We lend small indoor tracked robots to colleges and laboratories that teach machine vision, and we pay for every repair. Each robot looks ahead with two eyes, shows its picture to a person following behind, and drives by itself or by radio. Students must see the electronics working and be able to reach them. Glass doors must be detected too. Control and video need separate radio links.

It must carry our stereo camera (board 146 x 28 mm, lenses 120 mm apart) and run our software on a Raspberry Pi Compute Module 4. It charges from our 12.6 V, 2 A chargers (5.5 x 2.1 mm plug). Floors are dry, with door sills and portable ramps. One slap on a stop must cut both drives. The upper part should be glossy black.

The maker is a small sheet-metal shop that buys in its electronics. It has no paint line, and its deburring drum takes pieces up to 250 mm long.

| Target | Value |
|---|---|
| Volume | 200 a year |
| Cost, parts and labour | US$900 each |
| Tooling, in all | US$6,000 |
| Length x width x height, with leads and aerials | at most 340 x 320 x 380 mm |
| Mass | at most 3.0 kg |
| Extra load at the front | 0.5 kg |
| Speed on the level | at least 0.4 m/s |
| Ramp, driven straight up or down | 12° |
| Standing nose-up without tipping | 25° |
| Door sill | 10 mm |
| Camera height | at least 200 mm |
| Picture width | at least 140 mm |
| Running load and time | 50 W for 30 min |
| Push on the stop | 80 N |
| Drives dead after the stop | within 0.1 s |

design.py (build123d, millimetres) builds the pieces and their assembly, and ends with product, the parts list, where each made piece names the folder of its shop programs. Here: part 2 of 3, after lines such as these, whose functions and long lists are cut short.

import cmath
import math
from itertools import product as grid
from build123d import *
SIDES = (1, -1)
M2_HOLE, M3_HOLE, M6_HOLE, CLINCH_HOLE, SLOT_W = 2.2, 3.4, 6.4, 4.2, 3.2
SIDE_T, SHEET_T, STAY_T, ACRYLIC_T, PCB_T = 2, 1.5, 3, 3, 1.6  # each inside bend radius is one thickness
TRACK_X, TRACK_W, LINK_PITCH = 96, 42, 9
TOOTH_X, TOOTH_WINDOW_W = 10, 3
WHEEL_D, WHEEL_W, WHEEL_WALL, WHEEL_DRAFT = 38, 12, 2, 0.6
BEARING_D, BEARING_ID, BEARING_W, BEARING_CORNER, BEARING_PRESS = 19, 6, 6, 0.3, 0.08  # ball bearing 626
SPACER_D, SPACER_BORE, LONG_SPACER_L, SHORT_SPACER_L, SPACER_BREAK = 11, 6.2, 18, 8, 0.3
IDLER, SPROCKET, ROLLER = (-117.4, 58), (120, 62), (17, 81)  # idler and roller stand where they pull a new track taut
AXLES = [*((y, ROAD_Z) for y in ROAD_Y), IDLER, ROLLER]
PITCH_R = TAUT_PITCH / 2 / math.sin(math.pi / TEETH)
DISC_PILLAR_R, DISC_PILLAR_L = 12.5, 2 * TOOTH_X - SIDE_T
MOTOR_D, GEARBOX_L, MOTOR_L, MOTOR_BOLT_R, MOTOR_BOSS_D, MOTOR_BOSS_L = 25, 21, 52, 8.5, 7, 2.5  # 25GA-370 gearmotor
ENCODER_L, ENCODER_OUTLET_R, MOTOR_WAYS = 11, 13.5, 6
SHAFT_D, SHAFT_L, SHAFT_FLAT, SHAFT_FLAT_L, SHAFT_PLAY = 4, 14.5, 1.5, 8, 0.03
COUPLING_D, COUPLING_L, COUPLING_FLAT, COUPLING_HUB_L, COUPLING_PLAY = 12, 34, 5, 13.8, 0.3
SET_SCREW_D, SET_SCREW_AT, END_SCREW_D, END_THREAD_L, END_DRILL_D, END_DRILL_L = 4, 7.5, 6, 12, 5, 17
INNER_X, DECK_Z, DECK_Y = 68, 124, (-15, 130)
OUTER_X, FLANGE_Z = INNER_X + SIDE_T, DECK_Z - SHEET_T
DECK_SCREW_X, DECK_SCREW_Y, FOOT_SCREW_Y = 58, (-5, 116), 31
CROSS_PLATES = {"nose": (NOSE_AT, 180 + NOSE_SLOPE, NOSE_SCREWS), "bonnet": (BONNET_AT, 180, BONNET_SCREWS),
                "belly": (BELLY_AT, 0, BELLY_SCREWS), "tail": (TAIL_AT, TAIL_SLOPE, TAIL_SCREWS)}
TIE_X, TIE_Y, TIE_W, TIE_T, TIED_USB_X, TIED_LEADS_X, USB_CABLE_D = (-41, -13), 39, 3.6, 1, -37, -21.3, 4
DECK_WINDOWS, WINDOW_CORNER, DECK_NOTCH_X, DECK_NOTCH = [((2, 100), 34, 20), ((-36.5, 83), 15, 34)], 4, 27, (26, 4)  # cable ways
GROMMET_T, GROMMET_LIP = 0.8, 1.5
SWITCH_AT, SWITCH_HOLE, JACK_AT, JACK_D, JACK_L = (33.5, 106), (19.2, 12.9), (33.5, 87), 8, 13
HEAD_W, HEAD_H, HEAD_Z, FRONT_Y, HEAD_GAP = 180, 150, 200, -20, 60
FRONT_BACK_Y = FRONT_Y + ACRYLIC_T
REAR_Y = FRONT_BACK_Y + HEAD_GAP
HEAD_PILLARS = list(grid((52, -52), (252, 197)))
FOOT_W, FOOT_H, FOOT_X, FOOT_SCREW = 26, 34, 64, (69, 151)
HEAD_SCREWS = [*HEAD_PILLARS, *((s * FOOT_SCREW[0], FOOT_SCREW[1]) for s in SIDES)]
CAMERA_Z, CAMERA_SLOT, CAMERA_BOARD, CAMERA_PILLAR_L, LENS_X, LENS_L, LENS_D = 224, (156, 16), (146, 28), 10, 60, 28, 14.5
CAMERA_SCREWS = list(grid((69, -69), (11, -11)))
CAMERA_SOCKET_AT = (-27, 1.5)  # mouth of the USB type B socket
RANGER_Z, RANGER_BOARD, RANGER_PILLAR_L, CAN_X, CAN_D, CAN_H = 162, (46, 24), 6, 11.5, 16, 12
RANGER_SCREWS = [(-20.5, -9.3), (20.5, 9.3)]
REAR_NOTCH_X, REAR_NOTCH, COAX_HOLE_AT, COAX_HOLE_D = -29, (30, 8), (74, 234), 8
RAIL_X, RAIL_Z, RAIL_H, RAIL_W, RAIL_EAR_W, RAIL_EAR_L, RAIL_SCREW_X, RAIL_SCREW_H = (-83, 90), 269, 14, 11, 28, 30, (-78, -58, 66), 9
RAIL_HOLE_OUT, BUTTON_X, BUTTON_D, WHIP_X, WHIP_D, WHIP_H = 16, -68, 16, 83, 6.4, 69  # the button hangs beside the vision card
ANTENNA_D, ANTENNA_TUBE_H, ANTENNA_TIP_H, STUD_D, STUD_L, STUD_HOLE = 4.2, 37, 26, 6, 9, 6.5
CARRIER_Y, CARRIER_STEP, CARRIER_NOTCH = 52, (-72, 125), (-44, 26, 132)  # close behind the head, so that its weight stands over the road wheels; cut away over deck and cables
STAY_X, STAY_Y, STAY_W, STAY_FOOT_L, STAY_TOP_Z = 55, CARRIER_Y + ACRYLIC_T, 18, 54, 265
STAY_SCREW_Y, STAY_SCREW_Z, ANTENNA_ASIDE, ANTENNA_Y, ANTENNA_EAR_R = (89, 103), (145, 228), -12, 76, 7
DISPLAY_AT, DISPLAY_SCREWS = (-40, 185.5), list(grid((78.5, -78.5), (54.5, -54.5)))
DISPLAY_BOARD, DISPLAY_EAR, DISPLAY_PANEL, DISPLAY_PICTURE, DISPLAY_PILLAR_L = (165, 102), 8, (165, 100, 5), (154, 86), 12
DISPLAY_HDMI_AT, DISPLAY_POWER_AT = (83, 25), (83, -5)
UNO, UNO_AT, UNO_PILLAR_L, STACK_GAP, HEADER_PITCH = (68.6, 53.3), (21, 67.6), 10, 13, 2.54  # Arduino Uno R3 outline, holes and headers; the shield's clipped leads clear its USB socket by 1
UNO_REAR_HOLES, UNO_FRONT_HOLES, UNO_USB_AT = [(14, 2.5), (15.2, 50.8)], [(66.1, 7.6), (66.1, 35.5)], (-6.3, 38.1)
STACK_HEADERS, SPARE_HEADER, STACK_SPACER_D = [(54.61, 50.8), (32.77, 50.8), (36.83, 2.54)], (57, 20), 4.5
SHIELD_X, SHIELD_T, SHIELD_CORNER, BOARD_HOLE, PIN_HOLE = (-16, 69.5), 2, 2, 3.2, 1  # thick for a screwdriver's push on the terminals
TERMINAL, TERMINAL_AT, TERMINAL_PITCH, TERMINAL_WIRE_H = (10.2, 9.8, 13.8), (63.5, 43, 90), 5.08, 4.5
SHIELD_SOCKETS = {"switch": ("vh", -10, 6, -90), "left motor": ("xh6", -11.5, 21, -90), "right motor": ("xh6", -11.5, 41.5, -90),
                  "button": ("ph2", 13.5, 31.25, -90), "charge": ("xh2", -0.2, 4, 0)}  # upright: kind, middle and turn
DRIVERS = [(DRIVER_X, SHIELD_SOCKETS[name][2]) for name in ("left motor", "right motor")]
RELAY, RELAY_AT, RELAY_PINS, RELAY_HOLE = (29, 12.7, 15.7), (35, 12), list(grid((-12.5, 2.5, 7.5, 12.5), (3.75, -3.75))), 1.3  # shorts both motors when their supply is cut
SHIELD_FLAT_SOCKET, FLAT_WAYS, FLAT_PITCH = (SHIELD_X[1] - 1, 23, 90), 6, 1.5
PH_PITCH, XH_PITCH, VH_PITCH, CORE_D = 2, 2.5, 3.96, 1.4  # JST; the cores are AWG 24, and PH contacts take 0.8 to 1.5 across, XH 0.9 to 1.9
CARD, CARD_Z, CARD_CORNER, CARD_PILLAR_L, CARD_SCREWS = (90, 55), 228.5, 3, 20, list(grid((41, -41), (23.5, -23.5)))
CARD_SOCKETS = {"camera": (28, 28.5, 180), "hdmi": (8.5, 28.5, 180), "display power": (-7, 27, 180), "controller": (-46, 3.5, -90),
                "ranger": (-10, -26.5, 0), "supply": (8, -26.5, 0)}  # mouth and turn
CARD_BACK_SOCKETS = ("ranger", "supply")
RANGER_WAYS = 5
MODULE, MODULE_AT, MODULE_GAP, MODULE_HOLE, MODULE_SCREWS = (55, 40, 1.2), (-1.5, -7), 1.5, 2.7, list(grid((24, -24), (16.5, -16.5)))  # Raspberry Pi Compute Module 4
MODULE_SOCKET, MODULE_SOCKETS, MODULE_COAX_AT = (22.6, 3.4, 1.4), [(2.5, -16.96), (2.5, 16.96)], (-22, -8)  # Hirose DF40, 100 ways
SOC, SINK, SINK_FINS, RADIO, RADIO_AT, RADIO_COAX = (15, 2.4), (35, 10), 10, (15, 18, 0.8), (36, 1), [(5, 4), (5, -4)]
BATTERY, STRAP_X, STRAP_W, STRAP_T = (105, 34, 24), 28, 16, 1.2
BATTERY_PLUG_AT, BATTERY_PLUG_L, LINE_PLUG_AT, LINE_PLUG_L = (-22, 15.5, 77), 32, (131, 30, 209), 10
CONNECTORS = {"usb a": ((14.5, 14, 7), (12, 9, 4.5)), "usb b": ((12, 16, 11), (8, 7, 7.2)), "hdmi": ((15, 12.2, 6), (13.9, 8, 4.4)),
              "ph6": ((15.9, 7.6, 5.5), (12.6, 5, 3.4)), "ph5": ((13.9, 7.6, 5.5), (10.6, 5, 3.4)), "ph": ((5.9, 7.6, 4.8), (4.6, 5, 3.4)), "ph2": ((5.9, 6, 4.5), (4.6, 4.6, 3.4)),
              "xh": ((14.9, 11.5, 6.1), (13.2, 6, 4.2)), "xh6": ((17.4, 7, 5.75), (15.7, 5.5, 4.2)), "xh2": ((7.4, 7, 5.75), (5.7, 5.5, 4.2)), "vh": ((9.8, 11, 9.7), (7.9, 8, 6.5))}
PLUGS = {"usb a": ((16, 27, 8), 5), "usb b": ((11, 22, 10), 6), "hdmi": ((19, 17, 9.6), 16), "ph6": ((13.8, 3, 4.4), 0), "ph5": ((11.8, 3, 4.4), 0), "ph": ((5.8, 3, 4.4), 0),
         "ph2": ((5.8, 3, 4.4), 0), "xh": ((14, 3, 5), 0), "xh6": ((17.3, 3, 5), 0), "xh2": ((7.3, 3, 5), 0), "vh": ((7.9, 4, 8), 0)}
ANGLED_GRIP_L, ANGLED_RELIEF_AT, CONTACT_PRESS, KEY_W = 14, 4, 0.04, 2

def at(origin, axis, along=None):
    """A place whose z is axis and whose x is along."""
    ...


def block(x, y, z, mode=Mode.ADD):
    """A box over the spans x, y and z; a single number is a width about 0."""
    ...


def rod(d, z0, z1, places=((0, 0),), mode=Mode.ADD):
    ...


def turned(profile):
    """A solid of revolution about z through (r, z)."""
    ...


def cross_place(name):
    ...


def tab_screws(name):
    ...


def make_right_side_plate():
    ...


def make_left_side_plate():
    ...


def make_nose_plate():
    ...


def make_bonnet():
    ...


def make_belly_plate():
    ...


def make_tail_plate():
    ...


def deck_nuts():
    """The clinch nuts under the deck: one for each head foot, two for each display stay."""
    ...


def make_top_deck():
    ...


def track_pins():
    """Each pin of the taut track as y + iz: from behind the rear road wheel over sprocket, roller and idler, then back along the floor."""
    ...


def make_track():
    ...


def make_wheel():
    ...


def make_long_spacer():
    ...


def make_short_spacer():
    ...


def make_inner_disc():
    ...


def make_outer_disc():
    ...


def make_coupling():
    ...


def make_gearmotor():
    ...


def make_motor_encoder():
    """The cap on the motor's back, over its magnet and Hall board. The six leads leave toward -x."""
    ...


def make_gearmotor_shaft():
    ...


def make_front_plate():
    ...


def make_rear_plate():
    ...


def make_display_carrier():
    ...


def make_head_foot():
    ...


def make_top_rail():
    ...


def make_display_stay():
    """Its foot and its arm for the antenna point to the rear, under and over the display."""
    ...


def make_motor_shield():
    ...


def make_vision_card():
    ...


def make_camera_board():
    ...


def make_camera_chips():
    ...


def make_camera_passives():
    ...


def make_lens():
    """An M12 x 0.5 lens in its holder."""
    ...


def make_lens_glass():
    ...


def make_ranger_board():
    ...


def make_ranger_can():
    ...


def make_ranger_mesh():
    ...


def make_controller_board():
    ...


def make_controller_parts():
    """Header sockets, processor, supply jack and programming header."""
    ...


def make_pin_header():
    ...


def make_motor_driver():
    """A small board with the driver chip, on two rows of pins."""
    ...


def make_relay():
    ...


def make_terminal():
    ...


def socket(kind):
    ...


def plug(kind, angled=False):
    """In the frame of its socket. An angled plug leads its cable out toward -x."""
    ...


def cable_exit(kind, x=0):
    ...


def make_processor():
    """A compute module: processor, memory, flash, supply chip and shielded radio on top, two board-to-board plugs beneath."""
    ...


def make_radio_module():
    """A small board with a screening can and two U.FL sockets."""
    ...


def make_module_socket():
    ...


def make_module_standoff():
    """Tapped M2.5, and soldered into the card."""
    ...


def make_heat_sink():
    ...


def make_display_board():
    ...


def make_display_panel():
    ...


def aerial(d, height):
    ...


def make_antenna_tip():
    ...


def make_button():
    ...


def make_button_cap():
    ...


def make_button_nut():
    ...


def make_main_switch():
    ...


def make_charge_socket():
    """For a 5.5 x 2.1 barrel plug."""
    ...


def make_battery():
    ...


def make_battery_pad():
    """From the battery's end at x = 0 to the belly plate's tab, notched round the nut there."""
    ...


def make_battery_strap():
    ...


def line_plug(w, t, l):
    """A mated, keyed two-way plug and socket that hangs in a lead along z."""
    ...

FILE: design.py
def grommet(w, l):
    """A strip of U section laid round a window of the deck."""
    with BuildPart() as part:
        for grow, z0, z1 in ((GROMMET_LIP, -GROMMET_T, 0), (0, 0, SHEET_T), (GROMMET_LIP, SHEET_T, SHEET_T + GROMMET_T)):
            with BuildSketch(Plane.XY.offset(z0)):
                RectangleRounded(w + 2 * grow, l + 2 * grow, WINDOW_CORNER + grow)
                RectangleRounded(w - 2 * GROMMET_T, l - 2 * GROMMET_T, WINDOW_CORNER - GROMMET_T, mode=Mode.SUBTRACT)
            extrude(amount=z1 - z0)
    return part.part


def make_cable_tie():
    """Through two slots of the deck, whose top is z = 0, and over the USB cable and the button's leads."""
    x0, x1, usb, leads = TIE_X[0] + SLOT_W / 2, TIE_X[1] - SLOT_W / 2, USB_CABLE_D + 0.1, CORE_D + 0.3
    with BuildPart() as part:
        with BuildSketch(Plane.XZ):
            with BuildSketch(mode=Mode.PRIVATE) as held:
                Polygon((x0, -SHEET_T), (x1, -SHEET_T), (x1, 0), (TIED_LEADS_X + CORE_D, leads), (TIED_USB_X + 0.5, usb), (TIED_USB_X - 1, usb), (x0, usb - 1.4), align=None)
            offset(held.sketch, TIE_T)
            add(held.sketch, mode=Mode.SUBTRACT)
        extrude(amount=TIE_W / 2, both=True)
        block((x1 - 5, x1), TIE_W + 2, (-SHEET_T - 4, -SHEET_T - TIE_T / 2))
    return part.part


def pillar(d, length):
    """A hexagonal pillar, tapped from both ends."""
    with BuildPart() as part:
        with BuildSketch():
            RegularPolygon({2: 1.5, 3: 2.35}[d], 6, major_radius=False)
        extrude(amount=length)
        for z0, z1 in pillar_threads(length):
            rod(d, min(z0, z1), max(z0, z1), mode=Mode.SUBTRACT)
    return part.part


def pillar_threads(length):
    return [(0, length)] if length <= 20 else [(0, 8), (length, length - 8)]


def make_stack_spacer():
    """Round, so that it fits beside the controller's long header."""
    return turned([(BOARD_HOLE / 2, 0), (STACK_SPACER_D / 2, 0), (STACK_SPACER_D / 2, STACK_GAP), (BOARD_HOLE / 2, STACK_GAP)])


# ---- Standard parts

def pan_screw(d, length):
    """ISO 7045"""
    r, k, c = {2: 2, 2.5: 2.5, 3: 2.8}[d], 0.8 * d, 0.12 * d
    with BuildPart() as part:
        with BuildSketch(Plane.XZ):
            with BuildLine():
                Polyline((0.57 * r, k), (0, k), (0, -length), (d / 2 - c, -length), (d / 2, c - length), (d / 2, 0), (r, 0), (r, 0.45 * k))
                RadiusArc((r, 0.45 * k), (0.57 * r, k), -0.8 * r)
            make_face()
        revolve(axis=Axis.Z)
        block(d, 0.22 * d, (0.45 * k, k), Mode.SUBTRACT)
        block(0.22 * d, d, (0.45 * k, k), Mode.SUBTRACT)
    return part.part


def button_screw(length):
    """ISO 7380 M6"""
    with BuildPart() as part:
        with BuildSketch(Plane.XZ):
            with BuildLine():
                Polyline((2.4, 3.3), (0, 3.3), (0, -length), (2.4, -length), (3, 0.6 - length), (3, 0), (5.25, 0), (5.25, 0.5))
                RadiusArc((5.25, 0.5), (2.4, 3.3), -5.6)
            make_face()
        revolve(axis=Axis.Z)
        with BuildSketch(Plane.XY.offset(3.3)):
            RegularPolygon(2, 6, major_radius=False)
        extrude(amount=-2.1, mode=Mode.SUBTRACT)
    return part.part


def make_set_screw():
    """ISO 4026 M4 x 4"""
    with BuildPart() as part:
        add(turned([(0, 0), (2, 0), (2, -3.5), (1.55, -4), (0, -4)]))
        with BuildSketch():
            RegularPolygon(1, 6, major_radius=False)
        extrude(amount=-1.5, mode=Mode.SUBTRACT)
    return part.part


def nut(d, flats, height, collar=0):
    r, corner = flats / 2, flats / math.sqrt(3)
    with BuildPart() as part:
        with BuildSketch():
            RegularPolygon(r, 6, major_radius=False)
        extrude(amount=height)
        add(turned([(0, 0), (r - 0.05, 0), (corner + 0.05, 0.11 * d), (corner + 0.05, height - 0.11 * d), (r - 0.05, height), (0, height)]), mode=Mode.INTERSECT)
        if collar:
            add(turned([(0, height), (r - 0.3, height), (r - 0.4, height + collar / 2), (r - 1, height + collar), (0, height + collar)]))
        rod(d, 0, height + collar, mode=Mode.SUBTRACT)
    return part.part


def make_clinch_nut():
    """Self-clinching, M3"""
    return turned([(1.5, -0.9), (CLINCH_HOLE / 2, -0.9), (CLINCH_HOLE / 2, 0), (3.15, 0), (3.15, 1.5), (1.5, 1.5)])


def ring(inside, outside):
    a, b, c, w = inside / 2, outside / 2, BEARING_CORNER, BEARING_W
    return turned([(a + c, 0), (b - c, 0), (b, c), (b, w - c), (b - c, w), (a + c, w), (a, w - c), (a, c)])


# ---- Places

UP, DOWN, AHEAD, BEHIND, ACROSS = (0, 0, 1), (0, 0, -1), (0, -1, 0), (0, 1, 0), (1, 0, 0)
ON_BOARD, FLIP = Pos(0, 0, PCB_T), Rot(0, 180, 0)


def facing(y, z=0, x=0):
    """A frame in the front view, whose z points ahead."""
    return at((x, y, z), AHEAD, ACROSS)


def outward(side, x, centre, along=(0, 1, 0)):
    return at((side * x, *centre), (side, 0, 0), along)


def on_board(board, x, y, turn=0, t=PCB_T):
    return board * Location((x, y, t), (0, 0, turn))


def on_shield(x, y, turn=0):
    return on_board(SHIELD, x, y, turn, SHIELD_T)


def upright_on_shield(kind, x, y, turn):
    _, depth, height = CONNECTORS[kind][0]
    return on_shield(x, y, turn) * Location((0, -height / 2, depth), (-90, 0, 0))


def sprocket_place(side):
    """On the middle plane, z outward; x points along the tooth that stands highest in its link."""
    pins, centre = track_pins(), complex(*SPROCKET)
    tooth = max(((a + b) / 2 - centre for a, b in zip(pins, pins[1:]) if max(abs(a - centre), abs(b - centre)) < PITCH_R + 0.01), key=lambda t: t.imag)
    return outward(side, 0, SPROCKET, (0, tooth.real, tooth.imag))


CAMERA = facing(FRONT_BACK_Y + CAMERA_PILLAR_L + PCB_T, CAMERA_Z)
RANGER = facing(FRONT_BACK_Y + RANGER_PILLAR_L + PCB_T, RANGER_Z)
VISION = facing(REAR_Y - CARD_PILLAR_L, CARD_Z)
COMPUTER = on_board(VISION, *MODULE_AT) * Pos(0, 0, MODULE_GAP)
DISPLAY = facing(STAY_Y + DISPLAY_PILLAR_L + PCB_T, DISPLAY_AT[1], DISPLAY_AT[0])
CONTROLLER = at((*UNO_AT, FLANGE_Z - UNO_PILLAR_L), DOWN, AHEAD)
SHIELD = CONTROLLER * Pos(0, 0, PCB_T + STACK_GAP)
BATTERY_PLACE = cross_place("belly") * Pos(0, 0, SHEET_T)
BUTTON, WHIP = (Pos(x, REAR_Y - RAIL_HOLE_OUT, RAIL_Z) for x in (BUTTON_X, WHIP_X))
ANTENNAS = [Pos(s * STAY_X + ANTENNA_ASIDE, ANTENNA_Y, STAY_TOP_Z) for s in SIDES]
PORTS = {**{name: on_board(VISION, *place, 0) * FLIP if name in CARD_BACK_SOCKETS else on_board(VISION, *place) for name, place in CARD_SOCKETS.items()},
         **{name: upright_on_shield(*place) for name, place in SHIELD_SOCKETS.items()},
         "camera end": on_board(CAMERA, *CAMERA_SOCKET_AT, -90), "controller end": on_board(CONTROLLER, *UNO_USB_AT, -90),
         "ranger end": RANGER * FLIP * Location((0, RANGER_BOARD[1] / 2 + 1, 0), (0, 0, 180)), "supply end": on_shield(*SHIELD_FLAT_SOCKET),
         "hdmi end": on_board(DISPLAY, *DISPLAY_HDMI_AT, 90), "display power end": on_board(DISPLAY, *DISPLAY_POWER_AT, 90)}


# ---- Wiring

def lead(d, finish, *corners, radius=0):
    """A cable along straight runs between corners, rounded to its bend radius."""
    radius, corners = radius or 3.2 * d, [Vector(c) for c in corners]
    ways = [(b - a).normalized() for a, b in zip(corners, corners[1:])]
    points = [(corners[0], ways[0])]
    for corner, u, v in zip(corners[1:], ways, ways[1:]):
        half = math.radians(u.get_angle(v)) / 2
        reach, crown = radius * math.tan(half), corner + (v - u).normalized() * radius * (1 / math.cos(half) - 1)
        points += [(corner - u * reach, u), *([(crown, (u + v).normalized())] if half > 0.4 else []), (corner + v * reach, v)]
    points = [p for p, q in zip(points, points[1:] + [(corners[-1], ways[-1])]) if (p[0] - q[0]).length > 0.5 or p is points[0]] + [(corners[-1], ways[-1])]
    return {"d": d, "finish": finish, "through": [["frame", [round(c, 2) for c in p], [round(c, 3) for c in way]] for p, way in points]}


def port(name, kind, x=0):
    return (PORTS[name] * cable_exit(kind, x)).position


def ways_of(name, kind, count, pitch):
    """Where the cores leave a plug, from low x to high."""
    return sorted((port(name, kind, (k - (count - 1) / 2) * pitch) for k in range(count)), key=lambda p: (round(p.X, 2), p.Y, p.Z))


def wiring():
    red, black, cables = "red rubber", "black rubber", []
    shift = lambda p, x=0, y=0, z=0: Vector(p) + Vector(x, y, z)
    for k, (s, colour) in enumerate(((-1, red), (1, black))):
        end = (on_shield(*TERMINAL_AT) * Pos(-s * TERMINAL_PITCH / 2, -0.2, TERMINAL_WIRE_H)).position
        cell = (BATTERY_PLACE * Pos(-BATTERY[0] / 2, 0, 17 + 3 * s)).position
        front, back = (Vector(end.X, BATTERY_PLUG_AT[1] + e * BATTERY_PLUG_L / 2, BATTERY_PLUG_AT[2]) for e in (-1, 1))
        cables.append(lead(2.2, colour, cell, shift(cell, -8), shift(cell, -8, 28), (back.X, back.Y + 8, cell.Z), shift(back, y=8), back))
        cables.append(lead(2.2, colour, front, shift(front, y=-7.5), (end.X, front.Y - 7.5, end.Z), end))
        end, tag = ways_of("switch", "vh", 2, VH_PITCH)[k], Vector(SWITCH_AT[0] + 3.5 * s, SWITCH_AT[1], DECK_Z - 17)
        cables.append(lead(2.2, red, tag, shift(tag, z=-27), shift(end, z=-11), end))
        end, tag = ways_of("charge", "xh2", 2, XH_PITCH)[k], Vector(JACK_AT[0], JACK_AT[1] + 1.5 * s, DECK_Z - JACK_L)
        cables.append(lead(1.6, colour, tag, (tag.X, tag.Y, end.Z - 8), shift(end, z=-8), end))
        end, tag = ways_of("button", "ph2", 2, PH_PITCH)[k], (BUTTON * Pos(2.5 * s, 0, -29)).position
        x, z = TIED_LEADS_X + s * (CORE_D / 2 + 0.05), DECK_Z + CORE_D / 2 + 0.1
        cables.append(lead(CORE_D, red, tag, (tag.X, tag.Y, 186 + 2 * s), (x, tag.Y, 150 + 2 * s), (x, tag.Y, z), (x, 60, z), (end.X, 86, z + 2), (end.X, 100, z + 2), (end.X, 100, end.Z - 10), shift(end, z=-10), end))
        start, end, (x, y, z) = port("display power", "ph", -s), port("display power end", "ph", s), LINE_PLUG_AT
        cables.append(lead(CORE_D, black, start, shift(start, z=28 + 2 * s), (18 + 2 * s, 51, 286 + 3 * s), (14 + 2 * s, 51, 255 + 1.5 * s), (106 + 1.5 * s, 51, 255 + 1.5 * s),
                           (110 + 1.5 * s, y, z + 1.5 * s), (x - LINE_PLUG_L / 2, y, z + 1.5 * s)))
        cables.append(lead(CORE_D, black, (x + LINE_PLUG_L / 2, y, z + 1.5 * s), (x + 22 + 3 * s, y, z + 1.5 * s), (118 + 2 * s, y, 172 - s), (100 + 2 * s, end.Y, end.Z), end, radius=5.2))
    for side, name in zip(SIDES, ("left motor", "right motor")):
        for k, (end, colour) in enumerate(zip(ways_of(name, "xh6", MOTOR_WAYS, XH_PITCH), ("red", "black", "yellow", "green", "blue", "white"))):
            start = Vector(side * (INNER_X - MOTOR_L - ENCODER_L / 2) + (k - (MOTOR_WAYS - 1) / 2) * FLAT_PITCH, SPROCKET[0] - ENCODER_OUTLET_R, SPROCKET[1])
            cables.append(lead(CORE_D, f"{colour} plastic", start, shift(start, y=-4), (end.X, end.Y, start.Z + 6), end))
    for k, (start, end) in enumerate(zip(ways_of("supply end", "ph6", FLAT_WAYS, PH_PITCH), ways_of("supply", "ph6", FLAT_WAYS, PH_PITCH))):
        o, gap_y = (k - (FLAT_WAYS - 1) / 2) * FLAT_PITCH, DECK_Y[0]
        cables.append(lead(CORE_D, "white plastic", start, shift(start, y=-8.5 - 0.3 * o), (6 + 0.68 * o, gap_y, 106 - 0.73 * o), (33 + 0.9 * o, gap_y, 129 - 0.42 * o),
                           (34 + o, -14, 140), (34 + o, 12, 152), shift(end, z=-16), end))
    for k, (start, end, colour) in enumerate(zip(ways_of("ranger end", "xh", RANGER_WAYS, XH_PITCH), ways_of("ranger", "ph5", RANGER_WAYS, PH_PITCH), ("blue", "green", "yellow", "orange", "red"))):
        o = (k - (RANGER_WAYS - 1) / 2) * PH_PITCH
        cables.append(lead(CORE_D, f"{colour} plastic", start, shift(start, z=5), (o - 1, -14, 191), (o + 1.5, -14, 209), (o + 1.5, 2, 209), (o - 4, 2, 186), (end.X, end.Y, 186), end))
    (w, _, _), relief = PLUGS["usb b"]
    start, end = (PORTS["camera end"] * Pos(-w / 2 - relief, ANGLED_RELIEF_AT - ANGLED_GRIP_L, CONNECTORS["usb b"][0][2] / 2)).position, port("camera", "usb a")
    cables.append(lead(USB_CABLE_D, black, start, shift(start, z=14), (36, -7.5, 254), (36, -7.5, 302.5), shift(end, z=13.5), end))
    start, end = port("hdmi", "hdmi"), port("hdmi end", "hdmi")
    cables.append(lead(4.5, black, start, shift(start, z=10), (30, 28, 315), (68, 50, 312), (85, 58, 288), (80, 60, 262), (98, end.Y, 240), (98, end.Y, end.Z), end, radius=18))
    start, end = port("controller", "usb a"), port("controller end", "usb b")
    x, z = TIED_USB_X, DECK_Z + USB_CABLE_D / 2 + 0.05
    cables.append(lead(USB_CABLE_D, black, start, shift(start, -11), (-97, 10, 192), (-93, 10, 152), (-74, 12, 137), (x, 14, z), (x, 46, z), (x, 76, z + 1.6), (-43, 96, end.Z),
                       (-43, end.Y + 15, end.Z), shift(end, y=15), end))
    start = (COMPUTER * Pos(*MODULE_COAX_AT, MODULE[2] + 1.8)).position
    left, right = ((on_board(VISION, *RADIO_AT) * Pos(*p, RADIO[2] + 1.8)).position for p in RADIO_COAX)
    studs, (x, z) = [(place * Pos(0, 0, -STUD_L)).position for place in (WHIP, *ANTENNAS)], COAX_HOLE_AT
    cables.append(lead(1.2, black, start, shift(start, -9), shift(start, -9, 0, -22), (studs[0].X, start.Y, start.Z - 22), shift(studs[0], z=-16), studs[0]))
    cables.append(lead(1.2, black, right, (x + 1.5, right.Y, right.Z), (x + 1.5, 34, z), (x + 1.5, ANTENNA_Y, z), shift(studs[1], z=-10), studs[1]))
    cables.append(lead(1.2, black, left, (x - 1.5, left.Y, left.Z), (x - 1.5, 34, z), (x - 1.5, 62, z), (x - 1.5, 62, studs[2].Z - 6), shift(studs[2], 12, -14, -6), shift(studs[2], z=-6), studs[2]))
    return cables


if __name__ == "__main__":
    wheel, outer_ring, inner_ring, long_spacer, short_spacer = make_wheel(), ring(10.8, BEARING_D), ring(BEARING_ID, 10.2), make_long_spacer(), make_short_spacer()
    motor, shaft, coupling, inner_disc, outer_disc, track = make_gearmotor(), make_gearmotor_shaft(), make_coupling(), make_inner_disc(), make_outer_disc(), make_track()
    short_screw, frame_screw, head_screw, module_screw = pan_screw(3, 6), pan_screw(3, 8), pan_screw(3, 8), pan_screw(2.5, 4)
    small_screw, tiny_screw, axle_bolt, end_screw, set_screw = pan_screw(2, 6), pan_screw(2, 4), button_screw(45), button_screw(12), make_set_screw()
    locknut, stud_nut, encoder, module_socket, standoff = nut(6, 10, 5.2, 1.8), nut(6, 10, 3), make_motor_encoder(), make_module_socket(), make_module_standoff()
    disc_pillar, head_pillar, card_pillar, display_pillar = (pillar(3, l) for l in (DISC_PILLAR_L, HEAD_GAP, CARD_PILLAR_L, DISPLAY_PILLAR_L))
    uno_pillar, camera_pillar, ranger_pillar = pillar(3, UNO_PILLAR_L), pillar(2, CAMERA_PILLAR_L), pillar(2, RANGER_PILLAR_L)
    stack_spacer, stack_screw, clinch_nut = make_stack_spacer(), pan_screw(3, 20), make_clinch_nut()
    foot, stay, strap, pad, header, driver = make_head_foot(), make_display_stay(), make_battery_strap(), make_battery_pad(), make_pin_header(), make_motor_driver()
    lens, glass, can, mesh, antenna, tip = make_lens(), make_lens_glass(), make_ranger_can(), make_ranger_mesh(), aerial(ANTENNA_D, ANTENNA_TUBE_H), make_antenna_tip()
    sockets, plugs = {kind: socket(kind) for kind in CONNECTORS}, {kind: plug(kind) for kind in CONNECTORS}

    axles = [outward(s, 0, centre) for s, centre in grid(SIDES, AXLES)]
    drives = [sprocket_place(s) for s in SIDES]
    motors = [outward(s, INNER_X, SPROCKET) for s in SIDES]
    spokes = [d * Rot(0, 0, 120 * k) * Pos(DISC_PILLAR_R, 0, TRACK_X) for d, k in grid(drives, range(3))]
    disc_x, coupling_x = TOOTH_X + SIDE_T / 2, TRACK_X + DISC_PILLAR_L / 2 - COUPLING_L
    tabs = [outward(s, 0, (p.Y, p.Z)) for s, name in grid(SIDES, CROSS_PLATES) for p in tab_screws(name)]
    deck_corners = [(s * DECK_SCREW_X, y) for y, s in grid(DECK_SCREW_Y, SIDES)]
    deck_screws = zip(deck_corners + deck_nuts(), (SIDE_T, SIDE_T, 0, 0, SIDE_T, SIDE_T, *4 * [STAY_T]))  # each with what lies on the deck under its head
    stay_screws = [facing(CARRIER_Y, z, s * STAY_X) for s, z in grid(SIDES, STAY_SCREW_Z)]
    rail_screws = [facing(REAR_Y, RAIL_Z - RAIL_SCREW_H, x) for x in RAIL_SCREW_X]
    uno_holes = [CONTROLLER * Pos(*p) for p in UNO_REAR_HOLES + UNO_FRONT_HOLES]
    camera_holes, ranger_holes = [CAMERA * Pos(*p) for p in CAMERA_SCREWS], [RANGER * Pos(*p) for p in RANGER_SCREWS]
    card_holes, display_holes = [VISION * Pos(*p) for p in CARD_SCREWS], [DISPLAY * Pos(*p) for p in DISPLAY_SCREWS]
    module_holes = [COMPUTER * Pos(*p) for p in MODULE_SCREWS]
    up = lambda z: Pos(0, 0, z)

    assembly = Compound(children=[
        at((INNER_X + SIDE_T, 0, 0), (-1, 0, 0), AHEAD) * make_left_side_plate(),  # Left side plate-1
        at((-OUTER_X, 0, 0), ACROSS, BEHIND) * make_right_side_plate(),  # Right side plate-1
        cross_place("nose") * make_nose_plate(),  # Nose plate-1
        cross_place("bonnet") * make_bonnet(),  # Bonnet-1
        cross_place("belly") * make_belly_plate(),  # Belly plate-1
        cross_place("tail") * make_tail_plate(),  # Tail plate-1
        up(FLANGE_Z) * make_top_deck(),  # Top deck-1
        *[p * up(INNER_X - SHEET_T) * FLIP * clinch_nut for p in tabs],  # Clinch nut
        *[Pos(x, y, FLANGE_Z - SIDE_T) * FLIP * clinch_nut for x, y in deck_corners],  # Clinch nut
        *[Pos(x, y, FLANGE_Z) * FLIP * clinch_nut for x, y in deck_nuts()],  # Clinch nut
        *[p * motor for p in motors],  # Gearmotor
        *[p * encoder for p in motors],  # Motor encoder
        *[p * up(INNER_X) * shaft for p in drives],  # Gearmotor shaft
        *[p * Pos(s * MOTOR_BOLT_R, 0, SIDE_T) * short_screw for p, s in grid(motors, SIDES)],  # Short screw
        *[p * up(coupling_x) * coupling for p in drives],  # Coupling
        *[p * at((SHAFT_FLAT + 4, 0, coupling_x + SET_SCREW_AT), ACROSS) * set_screw for p in drives],  # Set screw
        *[p * up(TRACK_X - disc_x) * inner_disc for p in drives],  # Inner disc
        *[p * up(TRACK_X + DISC_PILLAR_L / 2) * outer_disc for p in drives],  # Outer disc
        *[p * up(-DISC_PILLAR_L / 2) * disc_pillar for p in spokes],  # Sprocket pillar
        *[p * face * up(disc_x) * short_screw for face, p in grid((FLIP, Pos()), spokes)],  # Short screw
        *[p * up(TRACK_X + disc_x) * end_screw for p in drives],  # End screw
        *[p * up(TRACK_X - WHEEL_W / 2) * wheel for p in axles],  # Wheel
        *[p * up(TRACK_X) * outer_ring for p in axles],  # Bearing outer ring
        *[p * up(TRACK_X) * inner_ring for p in axles],  # Bearing inner ring
        *[p * up(OUTER_X) * long_spacer for p in axles],  # Long spacer
        *[p * up(OUTER_X + LONG_SPACER_L) * short_spacer for p in axles],  # Short spacer
        *[p * up(TRACK_X + BEARING_W) * axle_bolt for p in axles],  # Axle bolt
        *[p * up(INNER_X) * FLIP * locknut for p in axles],  # Locknut
        *[Pos(s * TRACK_X, 0, 0) * track for s in SIDES],  # Track
        BATTERY_PLACE * make_battery(),  # Battery-1
        *[BATTERY_PLACE * Pos(s * STRAP_X, 0, 0) * strap for s in SIDES],  # Battery strap
        *[BATTERY_PLACE * Rot(0, 0, 90 - 90 * s) * Pos(BATTERY[0] / 2, 0, 0) * pad for s in SIDES],  # Battery pad
        at(BATTERY_PLUG_AT, AHEAD, ACROSS) * line_plug(10, 6, BATTERY_PLUG_L),  # Battery plug-1
        Pos(*SWITCH_AT, DECK_Z) * make_main_switch(),  # Main switch-1
        Pos(*JACK_AT, DECK_Z) * make_charge_socket(),  # Charge socket-1
        Pos(*JACK_AT, FLANGE_Z) * FLIP * nut(JACK_D, 13, 4),  # Charge socket nut-1
        Pos(*DECK_WINDOWS[0][0], FLANGE_Z) * grommet(*DECK_WINDOWS[0][1:]),  # Lead grommet-1
        Pos(*DECK_WINDOWS[1][0], FLANGE_Z) * grommet(*DECK_WINDOWS[1][1:]),  # Cable grommet-1
        Pos(0, TIE_Y, DECK_Z) * make_cable_tie(),  # Cable tie-1
        *[p * up(-UNO_PILLAR_L) * uno_pillar for p in uno_holes],  # Controller pillar
        *[p * FLIP * up(UNO_PILLAR_L + SHEET_T) * short_screw for p in uno_holes],  # Short screw
        CONTROLLER * make_controller_board(),  # Controller board-1
        CONTROLLER * ON_BOARD * make_controller_parts(),  # Controller parts-1
        PORTS["controller end"] * sockets["usb b"],  # Controller socket-1
        *[p * ON_BOARD * short_screw for p in uno_holes[2:]],  # Short screw
        *[p * ON_BOARD * stack_spacer for p in uno_holes[:2]],  # Stack spacer
        SHIELD * make_motor_shield(),  # Motor shield-1
        *[on_shield(*p) * stack_screw for p in UNO_REAR_HOLES],  # Stack screw
        *[SHIELD * Pos(*p) * FLIP * header for p in STACK_HEADERS],  # Pin header
        on_shield(*SPARE_HEADER, 90) * header,  # Pin header-4
        *[on_shield(*p) * driver for p in DRIVERS],  # Motor driver
        on_shield(*TERMINAL_AT) * make_terminal(),  # Terminal-1
        on_shield(*RELAY_AT) * make_relay(),  # Motor relay-1
        PORTS["switch"] * sockets["vh"],  # Switch socket-1
        *[PORTS[name] * sockets["xh6"] for name in ("left motor", "right motor")],  # Motor socket
        PORTS["button"] * sockets["ph2"],  # Button socket-1
        PORTS["charge"] * sockets["xh2"],  # Charge lead socket-1
        *[Location((s * FOOT_X, FRONT_BACK_Y + HEAD_GAP / 2, DECK_Z), (0, 0, 90 - 90 * s)) * foot for s in SIDES],  # Head foot
        *[facing(STAY_Y, 0, s * STAY_X) * FLIP * stay for s in SIDES],  # Display stay
        *[Pos(x, y, DECK_Z + t) * frame_screw for (x, y), t in deck_screws],  # Frame screw
        facing(STAY_Y) * make_display_carrier(),  # Display carrier-1
        *[p * frame_screw for p in stay_screws],  # Frame screw
        *[p * FLIP * up(ACRYLIC_T + STAY_T) * clinch_nut for p in stay_screws],  # Clinch nut
        *[p * ON_BOARD * display_pillar for p in display_holes],  # Display pillar
        *[p * up(PCB_T + DISPLAY_PILLAR_L + ACRYLIC_T) * frame_screw for p in display_holes],  # Frame screw
        *[p * FLIP * short_screw for p in display_holes],  # Short screw
        DISPLAY * make_display_board(),  # Display board-1
        DISPLAY * make_display_panel(),  # Display panel-1
        PORTS["hdmi end"] * sockets["hdmi"],  # Display video socket-1
        PORTS["display power end"] * sockets["ph"],  # Display power socket-1
        *[p * antenna for p in ANTENNAS],  # Antenna
        *[p * up(ANTENNA_TUBE_H) * tip for p in ANTENNAS],  # Antenna tip
        WHIP * aerial(WHIP_D, WHIP_H),  # Whip antenna-1
        *[p * FLIP * up(t) * stud_nut for p, t in zip((*ANTENNAS, WHIP), (STAY_T, STAY_T, SIDE_T))],  # Antenna nut
        facing(REAR_Y + ACRYLIC_T) * make_rear_plate(),  # Rear plate-1
        facing(FRONT_BACK_Y) * make_front_plate(),  # Front plate-1
        *[facing(REAR_Y, z, x) * head_pillar for x, z in HEAD_PILLARS],  # Head pillar
        *[facing(FRONT_Y, z, x) * head_screw for x, z in HEAD_SCREWS],  # Head screw
        *[facing(REAR_Y + ACRYLIC_T, z, x) * FLIP * head_screw for x, z in HEAD_SCREWS],  # Head screw
        *[facing(FRONT_BACK_Y + SIDE_T, z, x) * FLIP * clinch_nut for x, z in HEAD_SCREWS[4:]],  # Clinch nut
        *[facing(REAR_Y - SIDE_T, z, x) * clinch_nut for x, z in HEAD_SCREWS[4:]],  # Clinch nut
        facing(REAR_Y, RAIL_Z) * make_top_rail(),  # Top rail-1
        *[p * FLIP * up(ACRYLIC_T) * head_screw for p in rail_screws],  # Head screw
        *[p * up(SIDE_T) * clinch_nut for p in rail_screws],  # Clinch nut
        BUTTON * make_button(),  # Drive button-1
        BUTTON * make_button_cap(),  # Drive button cap-1
        BUTTON * FLIP * up(SIDE_T) * make_button_nut(),  # Drive button nut-1
        *[p * up(-CARD_PILLAR_L) * card_pillar for p in card_holes],  # Card pillar
        *[p * FLIP * up(CARD_PILLAR_L + ACRYLIC_T) * head_screw for p in card_holes],  # Head screw
        *[p * ON_BOARD * short_screw for p in card_holes],  # Short screw
        VISION * make_vision_card(),  # Vision card-1
        *[COMPUTER * Pos(x, y, -MODULE_GAP) * module_socket for x, y in MODULE_SOCKETS],  # Module socket
        *[p * up(-MODULE_GAP) * standoff for p in module_holes],  # Module standoff
        COMPUTER * make_processor(),  # Processor-1
        *[p * up(MODULE[2]) * module_screw for p in module_holes],  # Module screw
        COMPUTER * up(MODULE[2] + SOC[1]) * make_heat_sink(),  # Heat sink-1
        on_board(VISION, *RADIO_AT) * make_radio_module(),  # Radio module-1
        *[PORTS[name] * sockets["usb a"] for name in ("camera", "controller")],  # USB socket
        PORTS["hdmi"] * sockets["hdmi"],  # HDMI socket-1
        PORTS["display power"] * sockets["ph"],  # Power socket-1
        PORTS["ranger"] * sockets["ph5"],  # Sensor socket-1
        *[PORTS[name] * sockets["ph6"] for name in ("supply", "supply end")],  # Flat socket
        CAMERA * make_camera_board(),  # Camera board-1
        CAMERA * make_camera_chips(),  # Camera chips-1
        CAMERA * make_camera_passives(),  # Camera passives-1
        PORTS["camera end"] * sockets["usb b"],  # Camera socket-1
        *[on_board(CAMERA, s * LENS_X, 0) * lens for s in SIDES],  # Lens
        *[on_board(CAMERA, s * LENS_X, 0) * up(LENS_L - 3) * glass for s in SIDES],  # Lens glass
        *[p * ON_BOARD * camera_pillar for p in camera_holes],  # Camera pillar
        *[p * up(PCB_T + CAMERA_PILLAR_L + ACRYLIC_T) * small_screw for p in camera_holes],  # Small screw
        *[p * FLIP * small_screw for p in camera_holes],  # Small screw
        RANGER * make_ranger_board(),  # Ranger board-1
        PORTS["ranger end"] * sockets["xh"],  # Ranger socket-1

        *[on_board(RANGER, s * CAN_X, 0) * can for s in SIDES],  # Ranger can
        *[on_board(RANGER, s * CAN_X, 0) * up(CAN_H - 2) * mesh for s in SIDES],  # Ranger mesh
        *[p * ON_BOARD * ranger_pillar for p in ranger_holes],  # Ranger pillar
        *[p * up(PCB_T + RANGER_PILLAR_L + ACRYLIC_T) * small_screw for p in ranger_holes],  # Small screw
        *[p * FLIP * tiny_screw for p in ranger_holes],  # Tiny screw
        PORTS["camera"] * plugs["usb a"],  # Silver plug-1
        PORTS["camera end"] * plug("usb b", angled=True),  # Angled plug-1
        PORTS["controller"] * plugs["usb a"],  # USB plug-1
        PORTS["controller end"] * plugs["usb b"],  # Controller plug-1
        *[PORTS[name] * plugs["hdmi"] for name in ("hdmi", "hdmi end")],  # HDMI plug
        *[PORTS[name] * plugs["ph"] for name in ("display power", "display power end")],  # Power plug
        PORTS["ranger"] * plugs["ph5"],  # Sensor plug-1
        PORTS["ranger end"] * plugs["xh"],  # Ranger plug-1
        PORTS["switch"] * plugs["vh"],  # Switch plug-1
        *[PORTS[name] * plugs["xh6"] for name in ("left motor", "right motor")],  # Motor plug
        PORTS["button"] * plugs["ph2"],  # Button plug-1
        PORTS["charge"] * plugs["xh2"],  # Charge lead plug-1
        *[PORTS[name] * plugs["ph6"] for name in ("supply", "supply end")],  # Flat plug
        at(LINE_PLUG_AT, ACROSS, UP) * line_plug(7, 6, LINE_PLUG_L),  # Line plug-1
        *[p * up(OUTER_X) * short_screw for p in tabs],  # Short screw
    ])

    def copies(piece, first=1, last=0):
        return [f"{piece}-{k}" for k in range(first, (last or first) + 1)]

    def put(names, way=None, travel=20):
        return {"put": names, **({"from": list(way), "travel": travel} if way else {})}

    def made(folder, material, finish):
        return {"folder": folder, "material": material, "finish": finish}

    def bought(name, finish, material, grams, *threads):
        listed = [{"male": male, "d": d, "pitch": pitch, "from": list(a), "to": list(b)} for male, d, pitch, a, b in threads]
        return {"bought": name, "finish": finish, "material": material, "grams": grams, **({"threads": listed} if threads else {})}

    def bought_pillar(d, length):
        threads = [(False, d, {2: 0.4, 3: 0.5}[d], (0, 0, a), (0, 0, b)) for a, b in pillar_threads(length)]
        return bought(f"hexagon pillar M{d} x {length}, female-female", "brass", "brass C360", round(0.012 * d * d * length, 1), *threads)

    SHEET, BRIGHT, GLOSS = "aluminium 5052-H32", "aluminium", "black plastic"
    MOTOR = "DC gear motor 25GA-370 with two-channel Hall encoder and six leads, 12 V 18 W, 34:1, 350 rpm free, 1.18 N m stalled"
    STEREO, SONAR = "USB stereo camera module, 120 mm baseline, 5 V 2 W", "ultrasonic ranger module, 40 kHz, 5 V"
    ARDUINO, MONITOR = "Arduino Uno R3 controller board, 5 V", "7 inch HDMI display module, 5 V 3 W"
    DIPOLE, PUSH = "2.4 GHz sleeve dipole antenna, M6 stud", "emergency stop button, 16 mm hole, 30 mm head, latches down and is released by a twist, one break contact, 24 V 2 A"
    STUD = (True, STUD_D, 0.75, (0, 0, 0), (0, 0, -STUD_L))
    pieces = {
        "Left side plate": made("left_side_plate", SHEET, BRIGHT), "Right side plate": made("right_side_plate", SHEET, BRIGHT),
        "Nose plate": made("nose_plate", SHEET, BRIGHT), "Bonnet": made("bonnet", SHEET, BRIGHT), "Belly plate": made("belly_plate", SHEET, BRIGHT),
        "Tail plate": made("tail_plate", SHEET, BRIGHT), "Top deck": made("top_deck", SHEET, BRIGHT), "Head foot": made("head_foot", SHEET, BRIGHT),
        "Top rail": made("top_rail", SHEET, BRIGHT), "Display stay": made("display_stay", SHEET, BRIGHT),
        "Inner disc": made("inner_disc", SHEET, BRIGHT), "Outer disc": made("outer_disc", SHEET, BRIGHT),
        "Coupling": {**made("coupling", "aluminium 6061-T6", BRIGHT), "threads": [
            {"male": False, "d": END_SCREW_D, "pitch": 1, "from": [0, 0, COUPLING_L], "to": [0, 0, COUPLING_L - END_THREAD_L]},
            {"male": False, "d": SET_SCREW_D, "pitch": 0.7, "from": [COUPLING_D / 2, 0, SET_SCREW_AT], "to": [SHAFT_FLAT, 0, SET_SCREW_AT]}]},
        "Wheel": {**made("wheel", "ABS", GLOSS), "set": True}, "Battery pad": made("battery_pad", "foam", "black foam"),
        # The axle bolts take 3 N m: 2.5 kN, all through metal, which keeps an axle square up to 4.5 N m and in its slot up to 500 N; the track pulls it with 1.1 N m and 40 N at most
        "Long spacer": made("long_spacer", "aluminium 6061-T6", BRIGHT), "Short spacer": made("short_spacer", "aluminium 6061-T6", BRIGHT),
        "Front plate": made("front_plate", "acrylic", GLOSS), "Rear plate": made("rear_plate", "acrylic", GLOSS), "Display carrier": made("display_carrier", "acrylic", GLOSS),
        "Motor shield": made("motor_shield", "FR4", "#123f8c plastic"), "Vision card": made("vision_card", "FR4", "#14683c plastic"),
        "Track": bought("plastic link track chain, 42 wide, 72 links at 9 mm pitch, steel pins", "#1b1c21 plastic", "acetal (POM)", 134),
        "Gearmotor": bought(MOTOR, "zinc steel", "mild steel S235", 92, *[(False, 3, 0.5, (s * MOTOR_BOLT_R, 0, 0), (s * MOTOR_BOLT_R, 0, -5)) for s in SIDES]),
        "Gearmotor shaft": bought(MOTOR, "steel", "stainless steel 420", 3), "Motor encoder": bought(MOTOR, GLOSS, "PBT-GF30", 6),
        "Bearing outer ring": {"bought": "BEARING 626"}, "Bearing inner ring": {"bought": "BEARING 626"},
        # The M2 to M3 screws carry a dry nylon locking patch, as liquid threadlocker crazes acrylic; those of the sprockets and the set screws take medium threadlocker
        "Stack screw": {"bought": "ISO7045 M3x20"}, "Clinch nut": {"bought": "CLINCH M3"},
        "Frame screw": {"bought": "ISO7045 M3x8"}, "Short screw": {"bought": "ISO7045 M3x6"}, "Module screw": {"bought": "ISO7045 M2.5x4"},
        "Head screw": {"bought": "ISO7045 M3x8", "finish": "blackened steel"}, "Small screw": {"bought": "ISO7045 M2x6"}, "Tiny screw": {"bought": "ISO7045 M2x4"},
        "Axle bolt": {"bought": "ISO7380 M6x45"}, "End screw": {"bought": "ISO7380 M6x12"}, "Set screw": {"bought": "ISO4026 M4x4"},
        "Charge socket": {"bought": "JACK 5.5x2.1"}, "Charge socket nut": {"bought": "ISO4035 M8x1"}, "Locknut": {"bought": "ISO7040 M6"}, "Antenna nut": {"bought": "ISO4035 M6x0.75"},
        "Sprocket pillar": bought_pillar(3, DISC_PILLAR_L), "Head pillar": bought_pillar(3, HEAD_GAP), "Card pillar": bought_pillar(3, CARD_PILLAR_L),
        "Display pillar": bought_pillar(3, DISPLAY_PILLAR_L), "Controller pillar": bought_pillar(3, UNO_PILLAR_L), "Stack spacer": bought(f"round spacer {STACK_SPACER_D} x {BOARD_HOLE} x {STACK_GAP}", "brass", "brass C360", 0.8),
        "Camera pillar": bought_pillar(2, CAMERA_PILLAR_L), "Ranger pillar": bought_pillar(2, RANGER_PILLAR_L),
        "Battery": bought("lithium battery pack 3S 11.1 V 2600 mAh with 15 A protection circuit, balancer and thermistor", "#20242c plastic", "PVC", 190),
        "Battery strap": {**bought("hook-and-loop strap 16 x 200", "black fabric", "fabric", 2), "flexible": True},
        "Battery plug": bought("keyed in-line plug and socket, mini Tamiya, 2-way, 10 A", "white plastic", "PA6", 3),
        "Line plug": bought("keyed in-line plug and socket, 2-way, 3 A", "#1fa078 plastic", "PA6", 1),
        "Main switch": {"bought": "SWITCH rocker"}, "Cable tie": {**bought("cable tie 3.6 x 100", GLOSS, "PA6", 0.4), "flexible": True},
        **{name: {**bought(f"grommet strip for 1.5 mm sheet, {length} long", GLOSS, "HDPE", 0.5), "flexible": True} for name, length in (("Lead grommet", 101), ("Cable grommet", 91))},
        "Drive button": bought(PUSH, GLOSS, "PA6", 14, (True, BUTTON_D, 1, (0, 0, 0), (0, 0, -10))), "Drive button cap": bought(PUSH, "red plastic", "PC", 6),
        "Drive button nut": bought("ring nut M16 x 1", "steel", "brass C360", 1.8, (False, BUTTON_D, 1, (0, 0, 0), (0, 0, 2.5))),
        "Controller board": bought(ARDUINO, "#0f5a8c plastic", "FR4", 13), "Controller parts": bought(ARDUINO, GLOSS, "PBT-GF30", 8), "Controller socket": bought(ARDUINO, "steel", "brass C260", 4),
        "Pin header": bought("pin header 1 x 8, 2.54 pitch, 3 A", "#55565a plastic", "PBT-GF30", 0.6), "Terminal": bought("screw terminal block, 2-way, 5.08 pitch, 17 A", "#3f9a55 plastic", "PA6", 2.8),
        "Motor relay": bought("low power relay for circuit boards, two changeover contacts, 8 A, 12 V 0.4 W coil", GLOSS, "PBT-GF30", 14),
        "Motor driver": bought("Pololu DRV8874 brushed motor driver carrier with pins, 4.5 to 37 V, 2.1 A continuous, adjustable current limit", "#123f8c plastic", "FR4", 1.8),
        "Display board": bought(MONITOR, "#123f8c plastic", "FR4", 70), "Display panel": bought(MONITOR, "#0b0c10 plastic", "glass", 160),
        "Display video socket": bought(MONITOR, "steel", "brass C260", 2), "Display power socket": bought(MONITOR, "white plastic", "PA6", 0.2),
        "Antenna": bought(DIPOLE, "brass", "brass C260", 6, STUD), "Antenna tip": bought(DIPOLE, GLOSS, "PVC", 0.7),
        "Whip antenna": bought("2.4 GHz whip antenna, M6 stud", GLOSS, "TPE", 7, STUD),
        "Processor": bought("Raspberry Pi Compute Module 4, CM4104016: 4 GB memory, 16 GB flash, radio with U.FL socket, 5 V 5 W", "#14683c plastic", "FR4", 12),
        "Radio module": bought("RTL8192EU USB Wi-Fi module, two chains, two U.FL sockets, 3.3 V 1 W", "#123f8c plastic", "FR4", 1),
        "Module socket": bought("board-to-board socket Hirose DF40C-100DS-0.4V", GLOSS, "PBT-GF30", 0.2),
        "Module standoff": bought("solder-in standoff M2.5 x 1.5", "steel", "mild steel S235", 0.3, (False, 2.5, 0.45, (0, 0, MODULE_GAP), (0, 0, -1.4))),
        "Heat sink": bought("self-adhesive heat sink 35 x 35 x 10", BRIGHT, "aluminium 6063-T6", 14),
        "USB socket": bought("USB type A socket", "steel", "brass C260", 1.8), "HDMI socket": bought("HDMI type A socket", "steel", "brass C260", 1.6),
        "Power socket": bought("JST PH socket, 2-way, 2 A", "white plastic", "PA6", 0.2), "Sensor socket": bought("JST PH socket, 5-way, 2 A", "white plastic", "PA6", 0.6),
        "Flat socket": bought("JST PH socket, 6-way, 2 A a way", "white plastic", "PA6", 0.7),
        **{f"{name} {half}": bought(f"JST {series} {half}, keyed, {rating}", "white plastic", "PA6", grams) for half, (name, series, rating, grams) in grid(("socket", "plug"), (
            ("Switch", "VH", "2-way, 10 A", 0.9), ("Motor", "XH", "6-way, 3 A a way", 0.7), ("Button", "PH", "2-way, 2 A", 0.2), ("Charge lead", "XH", "2-way, 3 A", 0.3)))},
        "Camera board": bought(STEREO, "#1d7a4a plastic", "FR4", 12), "Camera chips": bought(STEREO, GLOSS, "PBT-GF30", 0.3), "Camera passives": bought(STEREO, "steel", "brass C260", 0.3),
        "Camera socket": bought(STEREO, "steel", "brass C260", 4), "Lens": bought(STEREO, GLOSS, "ABS", 6), "Lens glass": bought(STEREO, "#232a38 plastic", "glass", 0.3),
        "Ranger board": bought(SONAR, "#123f8c plastic", "FR4", 4), "Ranger socket": bought(SONAR, "white plastic", "PA6", 0.6),
        "Ranger can": bought(SONAR, BRIGHT, "aluminium 5052-H32", 2), "Ranger mesh": bought(SONAR, "dark grey plastic", "ABS", 0.1),
        "Silver plug": bought("USB type A cable plug, metal grip", BRIGHT, "aluminium 6063-T6", 6), "USB plug": bought("USB type A cable plug", GLOSS, "PVC", 6),
        "Angled plug": bought("USB type B cable plug, angled", "dark grey plastic", "PVC", 5), "Controller plug": bought("USB type B cable plug", GLOSS, "PVC", 6),
        "HDMI plug": bought("HDMI type A cable plug", GLOSS, "PVC", 7), "Power plug": bought("JST PH plug, 2-way", "white plastic", "PA6", 0.2),
        "Sensor plug": bought("JST PH plug, 5-way", "white plastic", "PA6", 0.4), "Ranger plug": bought("JST XH plug, 5-way", "white plastic", "PA6", 0.5),
        "Flat plug": bought("JST PH plug, 6-way", "white plastic", "PA6", 0.5),
    }

    NAMES = ("left", "right")
    WHEELS = [f"{side} {name}" for side, name in grid(NAMES, ("rear road wheel", "middle road wheel", "front road wheel", "idler", "top roller"))]
    bodies, joints, couples, running_gear = {"frame": ["Belly plate-1"]}, [], [], []
    for k, (side, name) in enumerate(zip(SIDES, NAMES), 1):
        out, back = (side, 0, 0), (-side, 0, 0)
        pillars, inner_screws, outer_screws = copies("Sprocket pillar", 3 * k - 2, 3 * k), copies("Short screw", 3 * k + 2, 3 * k + 4), copies("Short screw", 3 * k + 8, 3 * k + 10)
        bodies[f"{name} sprocket"] = [f"{p}-{k}" for p in ("Gearmotor shaft", "Coupling", "Set screw", "Inner disc", "Outer disc", "End screw")] + pillars + inner_screws + outer_screws
        joints.append({"name": f"{name} drive", "type": "hinge", "on": "frame", "moves": f"{name} sprocket", "at": [side * INNER_X, *SPROCKET], "axis": list(ACROSS)})
        running_gear += [{"group": f"{name} sprocket", "steps": [put([f"Inner disc-{k}"]), put(pillars, out), put(inner_screws, back), put([f"Outer disc-{k}"], out), put(outer_screws, out),
                                                                 put([f"Coupling-{k}"], back, 40), put([f"End screw-{k}"], out)]},
                         put([f"@{name} sprocket"], out, 40), put([f"Set screw-{k}"], drives[k - 1].x_axis.direction, 10)]
    for k, (name, (side, centre)) in enumerate(zip(WHEELS, grid(SIDES, AXLES)), 1):
        out, back, drive = (side, 0, 0), (-side, 0, 0), SIDES.index(side)
        bodies[name] = [f"Wheel-{k}", f"Bearing outer ring-{k}"]
        joints.append({"name": name, "type": "hinge", "on": "frame", "moves": name, "at": [side * TRACK_X, *centre], "axis": list(ACROSS)})
        couples.append({"follows": name, "drive": f"{NAMES[drive]} drive", "between": [f"Wheel-{k}", f"{('Inner', 'Outer')[k % 2]} disc-{drive + 1}"], "belt": f"Track-{drive + 1}"})
        running_gear += [{"group": name, "steps": [put([f"Wheel-{k}"]), put([f"Bearing outer ring-{k}", f"Bearing inner ring-{k}"], out), put([f"Axle bolt-{k}"], out, 50),
                                                   put([f"Short spacer-{k}"], back, 45), put([f"Long spacer-{k}"], back, 45)]},
                         put([f"@{name}"], out, 50), put([f"Locknut-{k}"], back, 14)]

    def tab_pair(piece, first, plate, side):
        """The two screws or nuts of one tab."""
        k = first + 2 * (SIDES.index(side) * len(CROSS_PLATES) + list(CROSS_PLATES).index(plate))
        return copies(piece, k, k + 1)

    def clinch(plate, away):
        return {"group": plate, "steps": [put([PLATES[plate]]), *({"put": tab_pair("Clinch nut", 1, plate, side), "path": [[-8 * side, 0, 0], away]} for side in SIDES)]}

    def nuts(*numbers):
        return [f"Clinch nut-{k}" for k in numbers]

    LEFT, RIGHT = (1, 0, 0), (-1, 0, 0)
    PLATES = {"nose": "Nose plate-1", "bonnet": "Bonnet-1", "belly": "Belly plate-1", "tail": "Tail plate-1"}
    CLINCHED = {**{copy: tab_pair("Clinch nut", 1, plate, 1) + tab_pair("Clinch nut", 1, plate, -1) for plate, copy in PLATES.items()},
                "Left side plate-1": nuts(17, 19), "Right side plate-1": nuts(18, 20), "Top deck-1": nuts(*range(21, 27)), "Display stay-1": nuts(27, 28), "Display stay-2": nuts(29, 30),
                "Head foot-1": nuts(31, 33), "Head foot-2": nuts(32, 34), "Top rail-1": nuts(35, 36, 37)}
    ON_SHIELD = ["Pin header-4", "Flat socket-2", "Terminal-1", "Motor relay-1", "Switch socket-1", "Button socket-1", "Charge lead socket-1", *copies("Motor socket", 1, 2), *copies("Motor driver", 1, 2)]
    ON_CARD = ["HDMI socket-1", "Power socket-1", "Radio module-1", *copies("USB socket", 1, 2), *copies("Module socket", 1, 2), *copies("Module standoff", 1, 4)]
    order = [
        *({"group": f"{name} side", "steps": [put([plate]), put(CLINCHED[plate], DOWN, 8), put([f"Gearmotor-{k}", f"Gearmotor shaft-{k}", f"Motor encoder-{k}"], (-side, 0, 0)),
                                              put(copies("Short screw", 2 * k - 1, 2 * k), (side, 0, 0))]}
          for k, (side, name, plate) in enumerate(zip(SIDES, NAMES, ("Left side plate-1", "Right side plate-1")), 1)),
        clinch("nose", [0, 15, -13]), clinch("bonnet", [0, 0, -20]), clinch("belly", [0, 0, 20]), clinch("tail", [0, -20, 0]),
        # Each cross plate is screwed to the right side as it comes; the left side then closes the frame
        put(["@right side"]), *(step for plate in PLATES for step in (put([f"@{plate}"], LEFT, 40), put(tab_pair("Short screw", 31, plate, -1), RIGHT))),
        put(["@left side"], LEFT, 70), put([screw for plate in PLATES for screw in tab_pair("Short screw", 31, plate, 1)], LEFT),
        {"put": copies("Battery pad", 1, 2), "path": [[0, 0, 15], [0, 70, 0], [0, 0, 80]]},
        *running_gear, {"put": copies("Track", 1, 2), "in_place": "wound"},  # laid round open, closed by its last pin, and pulled taut by idler and top roller
        {"group": "controller", "steps": [put(["Controller board-1", "Controller parts-1", "Controller socket-1"]), put(["Controller plug-1"], BEHIND)]},
        # The battery plug's short lead is screwed into the terminal here, on the bench. Every other lead comes ready made, and its far end is plugged in once both its ends are on the robot
        {"group": "shield", "steps": [put(["Motor shield-1"]), put(copies("Pin header", 1, 3), UP), put(ON_SHIELD, DOWN), put(["Flat plug-2"], AHEAD)]},
        {"group": "deck", "steps": [put(["Top deck-1"]), put(CLINCHED["Top deck-1"], DOWN), put(["Main switch-1", "Charge socket-1"], UP, 25), put(["Charge socket nut-1"], DOWN),
                                    {"put": ["Lead grommet-1", "Cable grommet-1"], "in_place": "wound"},  # the strips are pushed on round the windows' edges
                                    put(copies("Controller pillar", 1, 4), DOWN), put(copies("Short screw", 17, 20), UP),
                                    put(["@controller"], DOWN), put(copies("Short screw", 21, 22) + copies("Stack spacer", 1, 2), DOWN), put(["@shield"], DOWN), put(copies("Stack screw", 1, 2), DOWN, 25),
                                    put(["Switch plug-1", "Charge lead plug-1"], DOWN)]},
        *({"group": f"{name} foot", "steps": [put([f"Head foot-{k}"]), put(nuts(30 + k), BEHIND, 8), put(nuts(32 + k), AHEAD, 8)]} for k, name in enumerate(NAMES, 1)),
        put(["@deck"], UP, 60), put(copies("Frame screw", 3, 4), UP), put(copies("Motor plug", 1, 2), DOWN),
        *(step for k, name in enumerate(NAMES, 1) for step in (put([f"@{name} foot"], UP), put([f"Frame screw-{k}", f"Frame screw-{k + 4}"], UP))),
        # The module's flash is loaded on the bench before it is fitted; later software comes by radio
        {"group": "card", "steps": [put(["Vision card-1"]), put(ON_CARD, AHEAD), put(["Sensor socket-1", "Flat socket-1"], BEHIND),
                                    put(["Processor-1"], AHEAD), put(copies("Module screw", 1, 4), AHEAD), put(["Heat sink-1"], AHEAD)]},
        {"group": "rail", "steps": [put(["Top rail-1"]), put(CLINCHED["Top rail-1"], AHEAD)]},
        {"group": "rear of head", "steps": [put(["Rear plate-1"]), put(["@rail"], AHEAD), put(copies("Card pillar", 1, 4), AHEAD), put(copies("Head screw", 13, 19), BEHIND),
                                            put(["Drive button-1", "Drive button cap-1"], UP, 45), put(["Whip antenna-1"], UP), put(["Drive button nut-1", "Antenna nut-3"], DOWN, 40),
                                            put(["@card"], AHEAD, 30), put(copies("Short screw", 27, 30), AHEAD), put(copies("Head pillar", 1, 4), AHEAD), put(copies("Head screw", 7, 10), BEHIND)]},
        put(["@rear of head"], UP, 60), put(copies("Head screw", 11, 12), BEHIND), put(["USB plug-1"], RIGHT), {"put": ["Flat plug-1"], "path": [[0, 0, -20], [0, -70, 0]]},
        put(["Button plug-1"], DOWN, 60), {"put": ["Cable tie-1"], "in_place": "tied"},
        *({"group": f"{name} stay", "steps": [put([f"Display stay-{k}"]), put(CLINCHED[f"Display stay-{k}"], BEHIND), put([f"Antenna-{k}", f"Antenna tip-{k}"], UP), put([f"Antenna nut-{k}"], DOWN, 12)]}
          for k, name in enumerate(NAMES, 1)),
        {"group": "display", "steps": [put(["Display carrier-1"]), put(["@left stay"], BEHIND), put(copies("Frame screw", 11, 12), AHEAD), put(["@right stay"], BEHIND), put(copies("Frame screw", 13, 14), AHEAD),
                                       put(copies("Display pillar", 1, 4), BEHIND), put(copies("Frame screw", 15, 18), AHEAD),
                                       put(["Display board-1", "Display panel-1", "Display video socket-1", "Display power socket-1"], BEHIND, 50), put(copies("Short screw", 23, 26), BEHIND)]},
        {"put": ["@display"], "path": [[0, 0, 10], [0, 80, 0]]}, put(copies("Frame screw", 7, 10), UP),
        put(["HDMI plug-1", "Power plug-1"], UP), put(["HDMI plug-2", "Power plug-2"], LEFT, 30), put(["Line plug-1"], LEFT),
        {"group": "camera", "steps": [put(["Camera board-1", "Camera chips-1", "Camera passives-1", "Camera socket-1", *copies("Lens", 1, 2), *copies("Lens glass", 1, 2)]),
                                      {"put": ["Angled plug-1"], "path": [[-7, 0, 0], [0, 0, 30]]}]},
        {"group": "ranger", "steps": [put(["Ranger board-1", "Ranger socket-1", *copies("Ranger can", 1, 2), *copies("Ranger mesh", 1, 2)]), put(["Ranger plug-1"], UP)]},
        {"group": "front of head", "steps": [put(["Front plate-1"]), put(copies("Camera pillar", 1, 4) + copies("Ranger pillar", 1, 2), BEHIND), put(copies("Small screw", 1, 4) + copies("Small screw", 9, 10), AHEAD),
                                             put(["@camera"], BEHIND, 35), put(["@ranger"], BEHIND), put(copies("Small screw", 5, 8) + copies("Tiny screw", 1, 2), BEHIND)]},
        put(["@front of head"], AHEAD, 40), put(copies("Head screw", 1, 6), AHEAD), put(["Silver plug-1"], UP), put(["Sensor plug-1"], DOWN),
        {"put": ["Battery-1"], "path": [[0, 70, 0], [0, 0, -70]]}, {"put": copies("Battery strap", 1, 2), "in_place": "tied"}, put(["Battery plug-1"], DOWN, 80),  # from beneath; it is charged in place
    ]
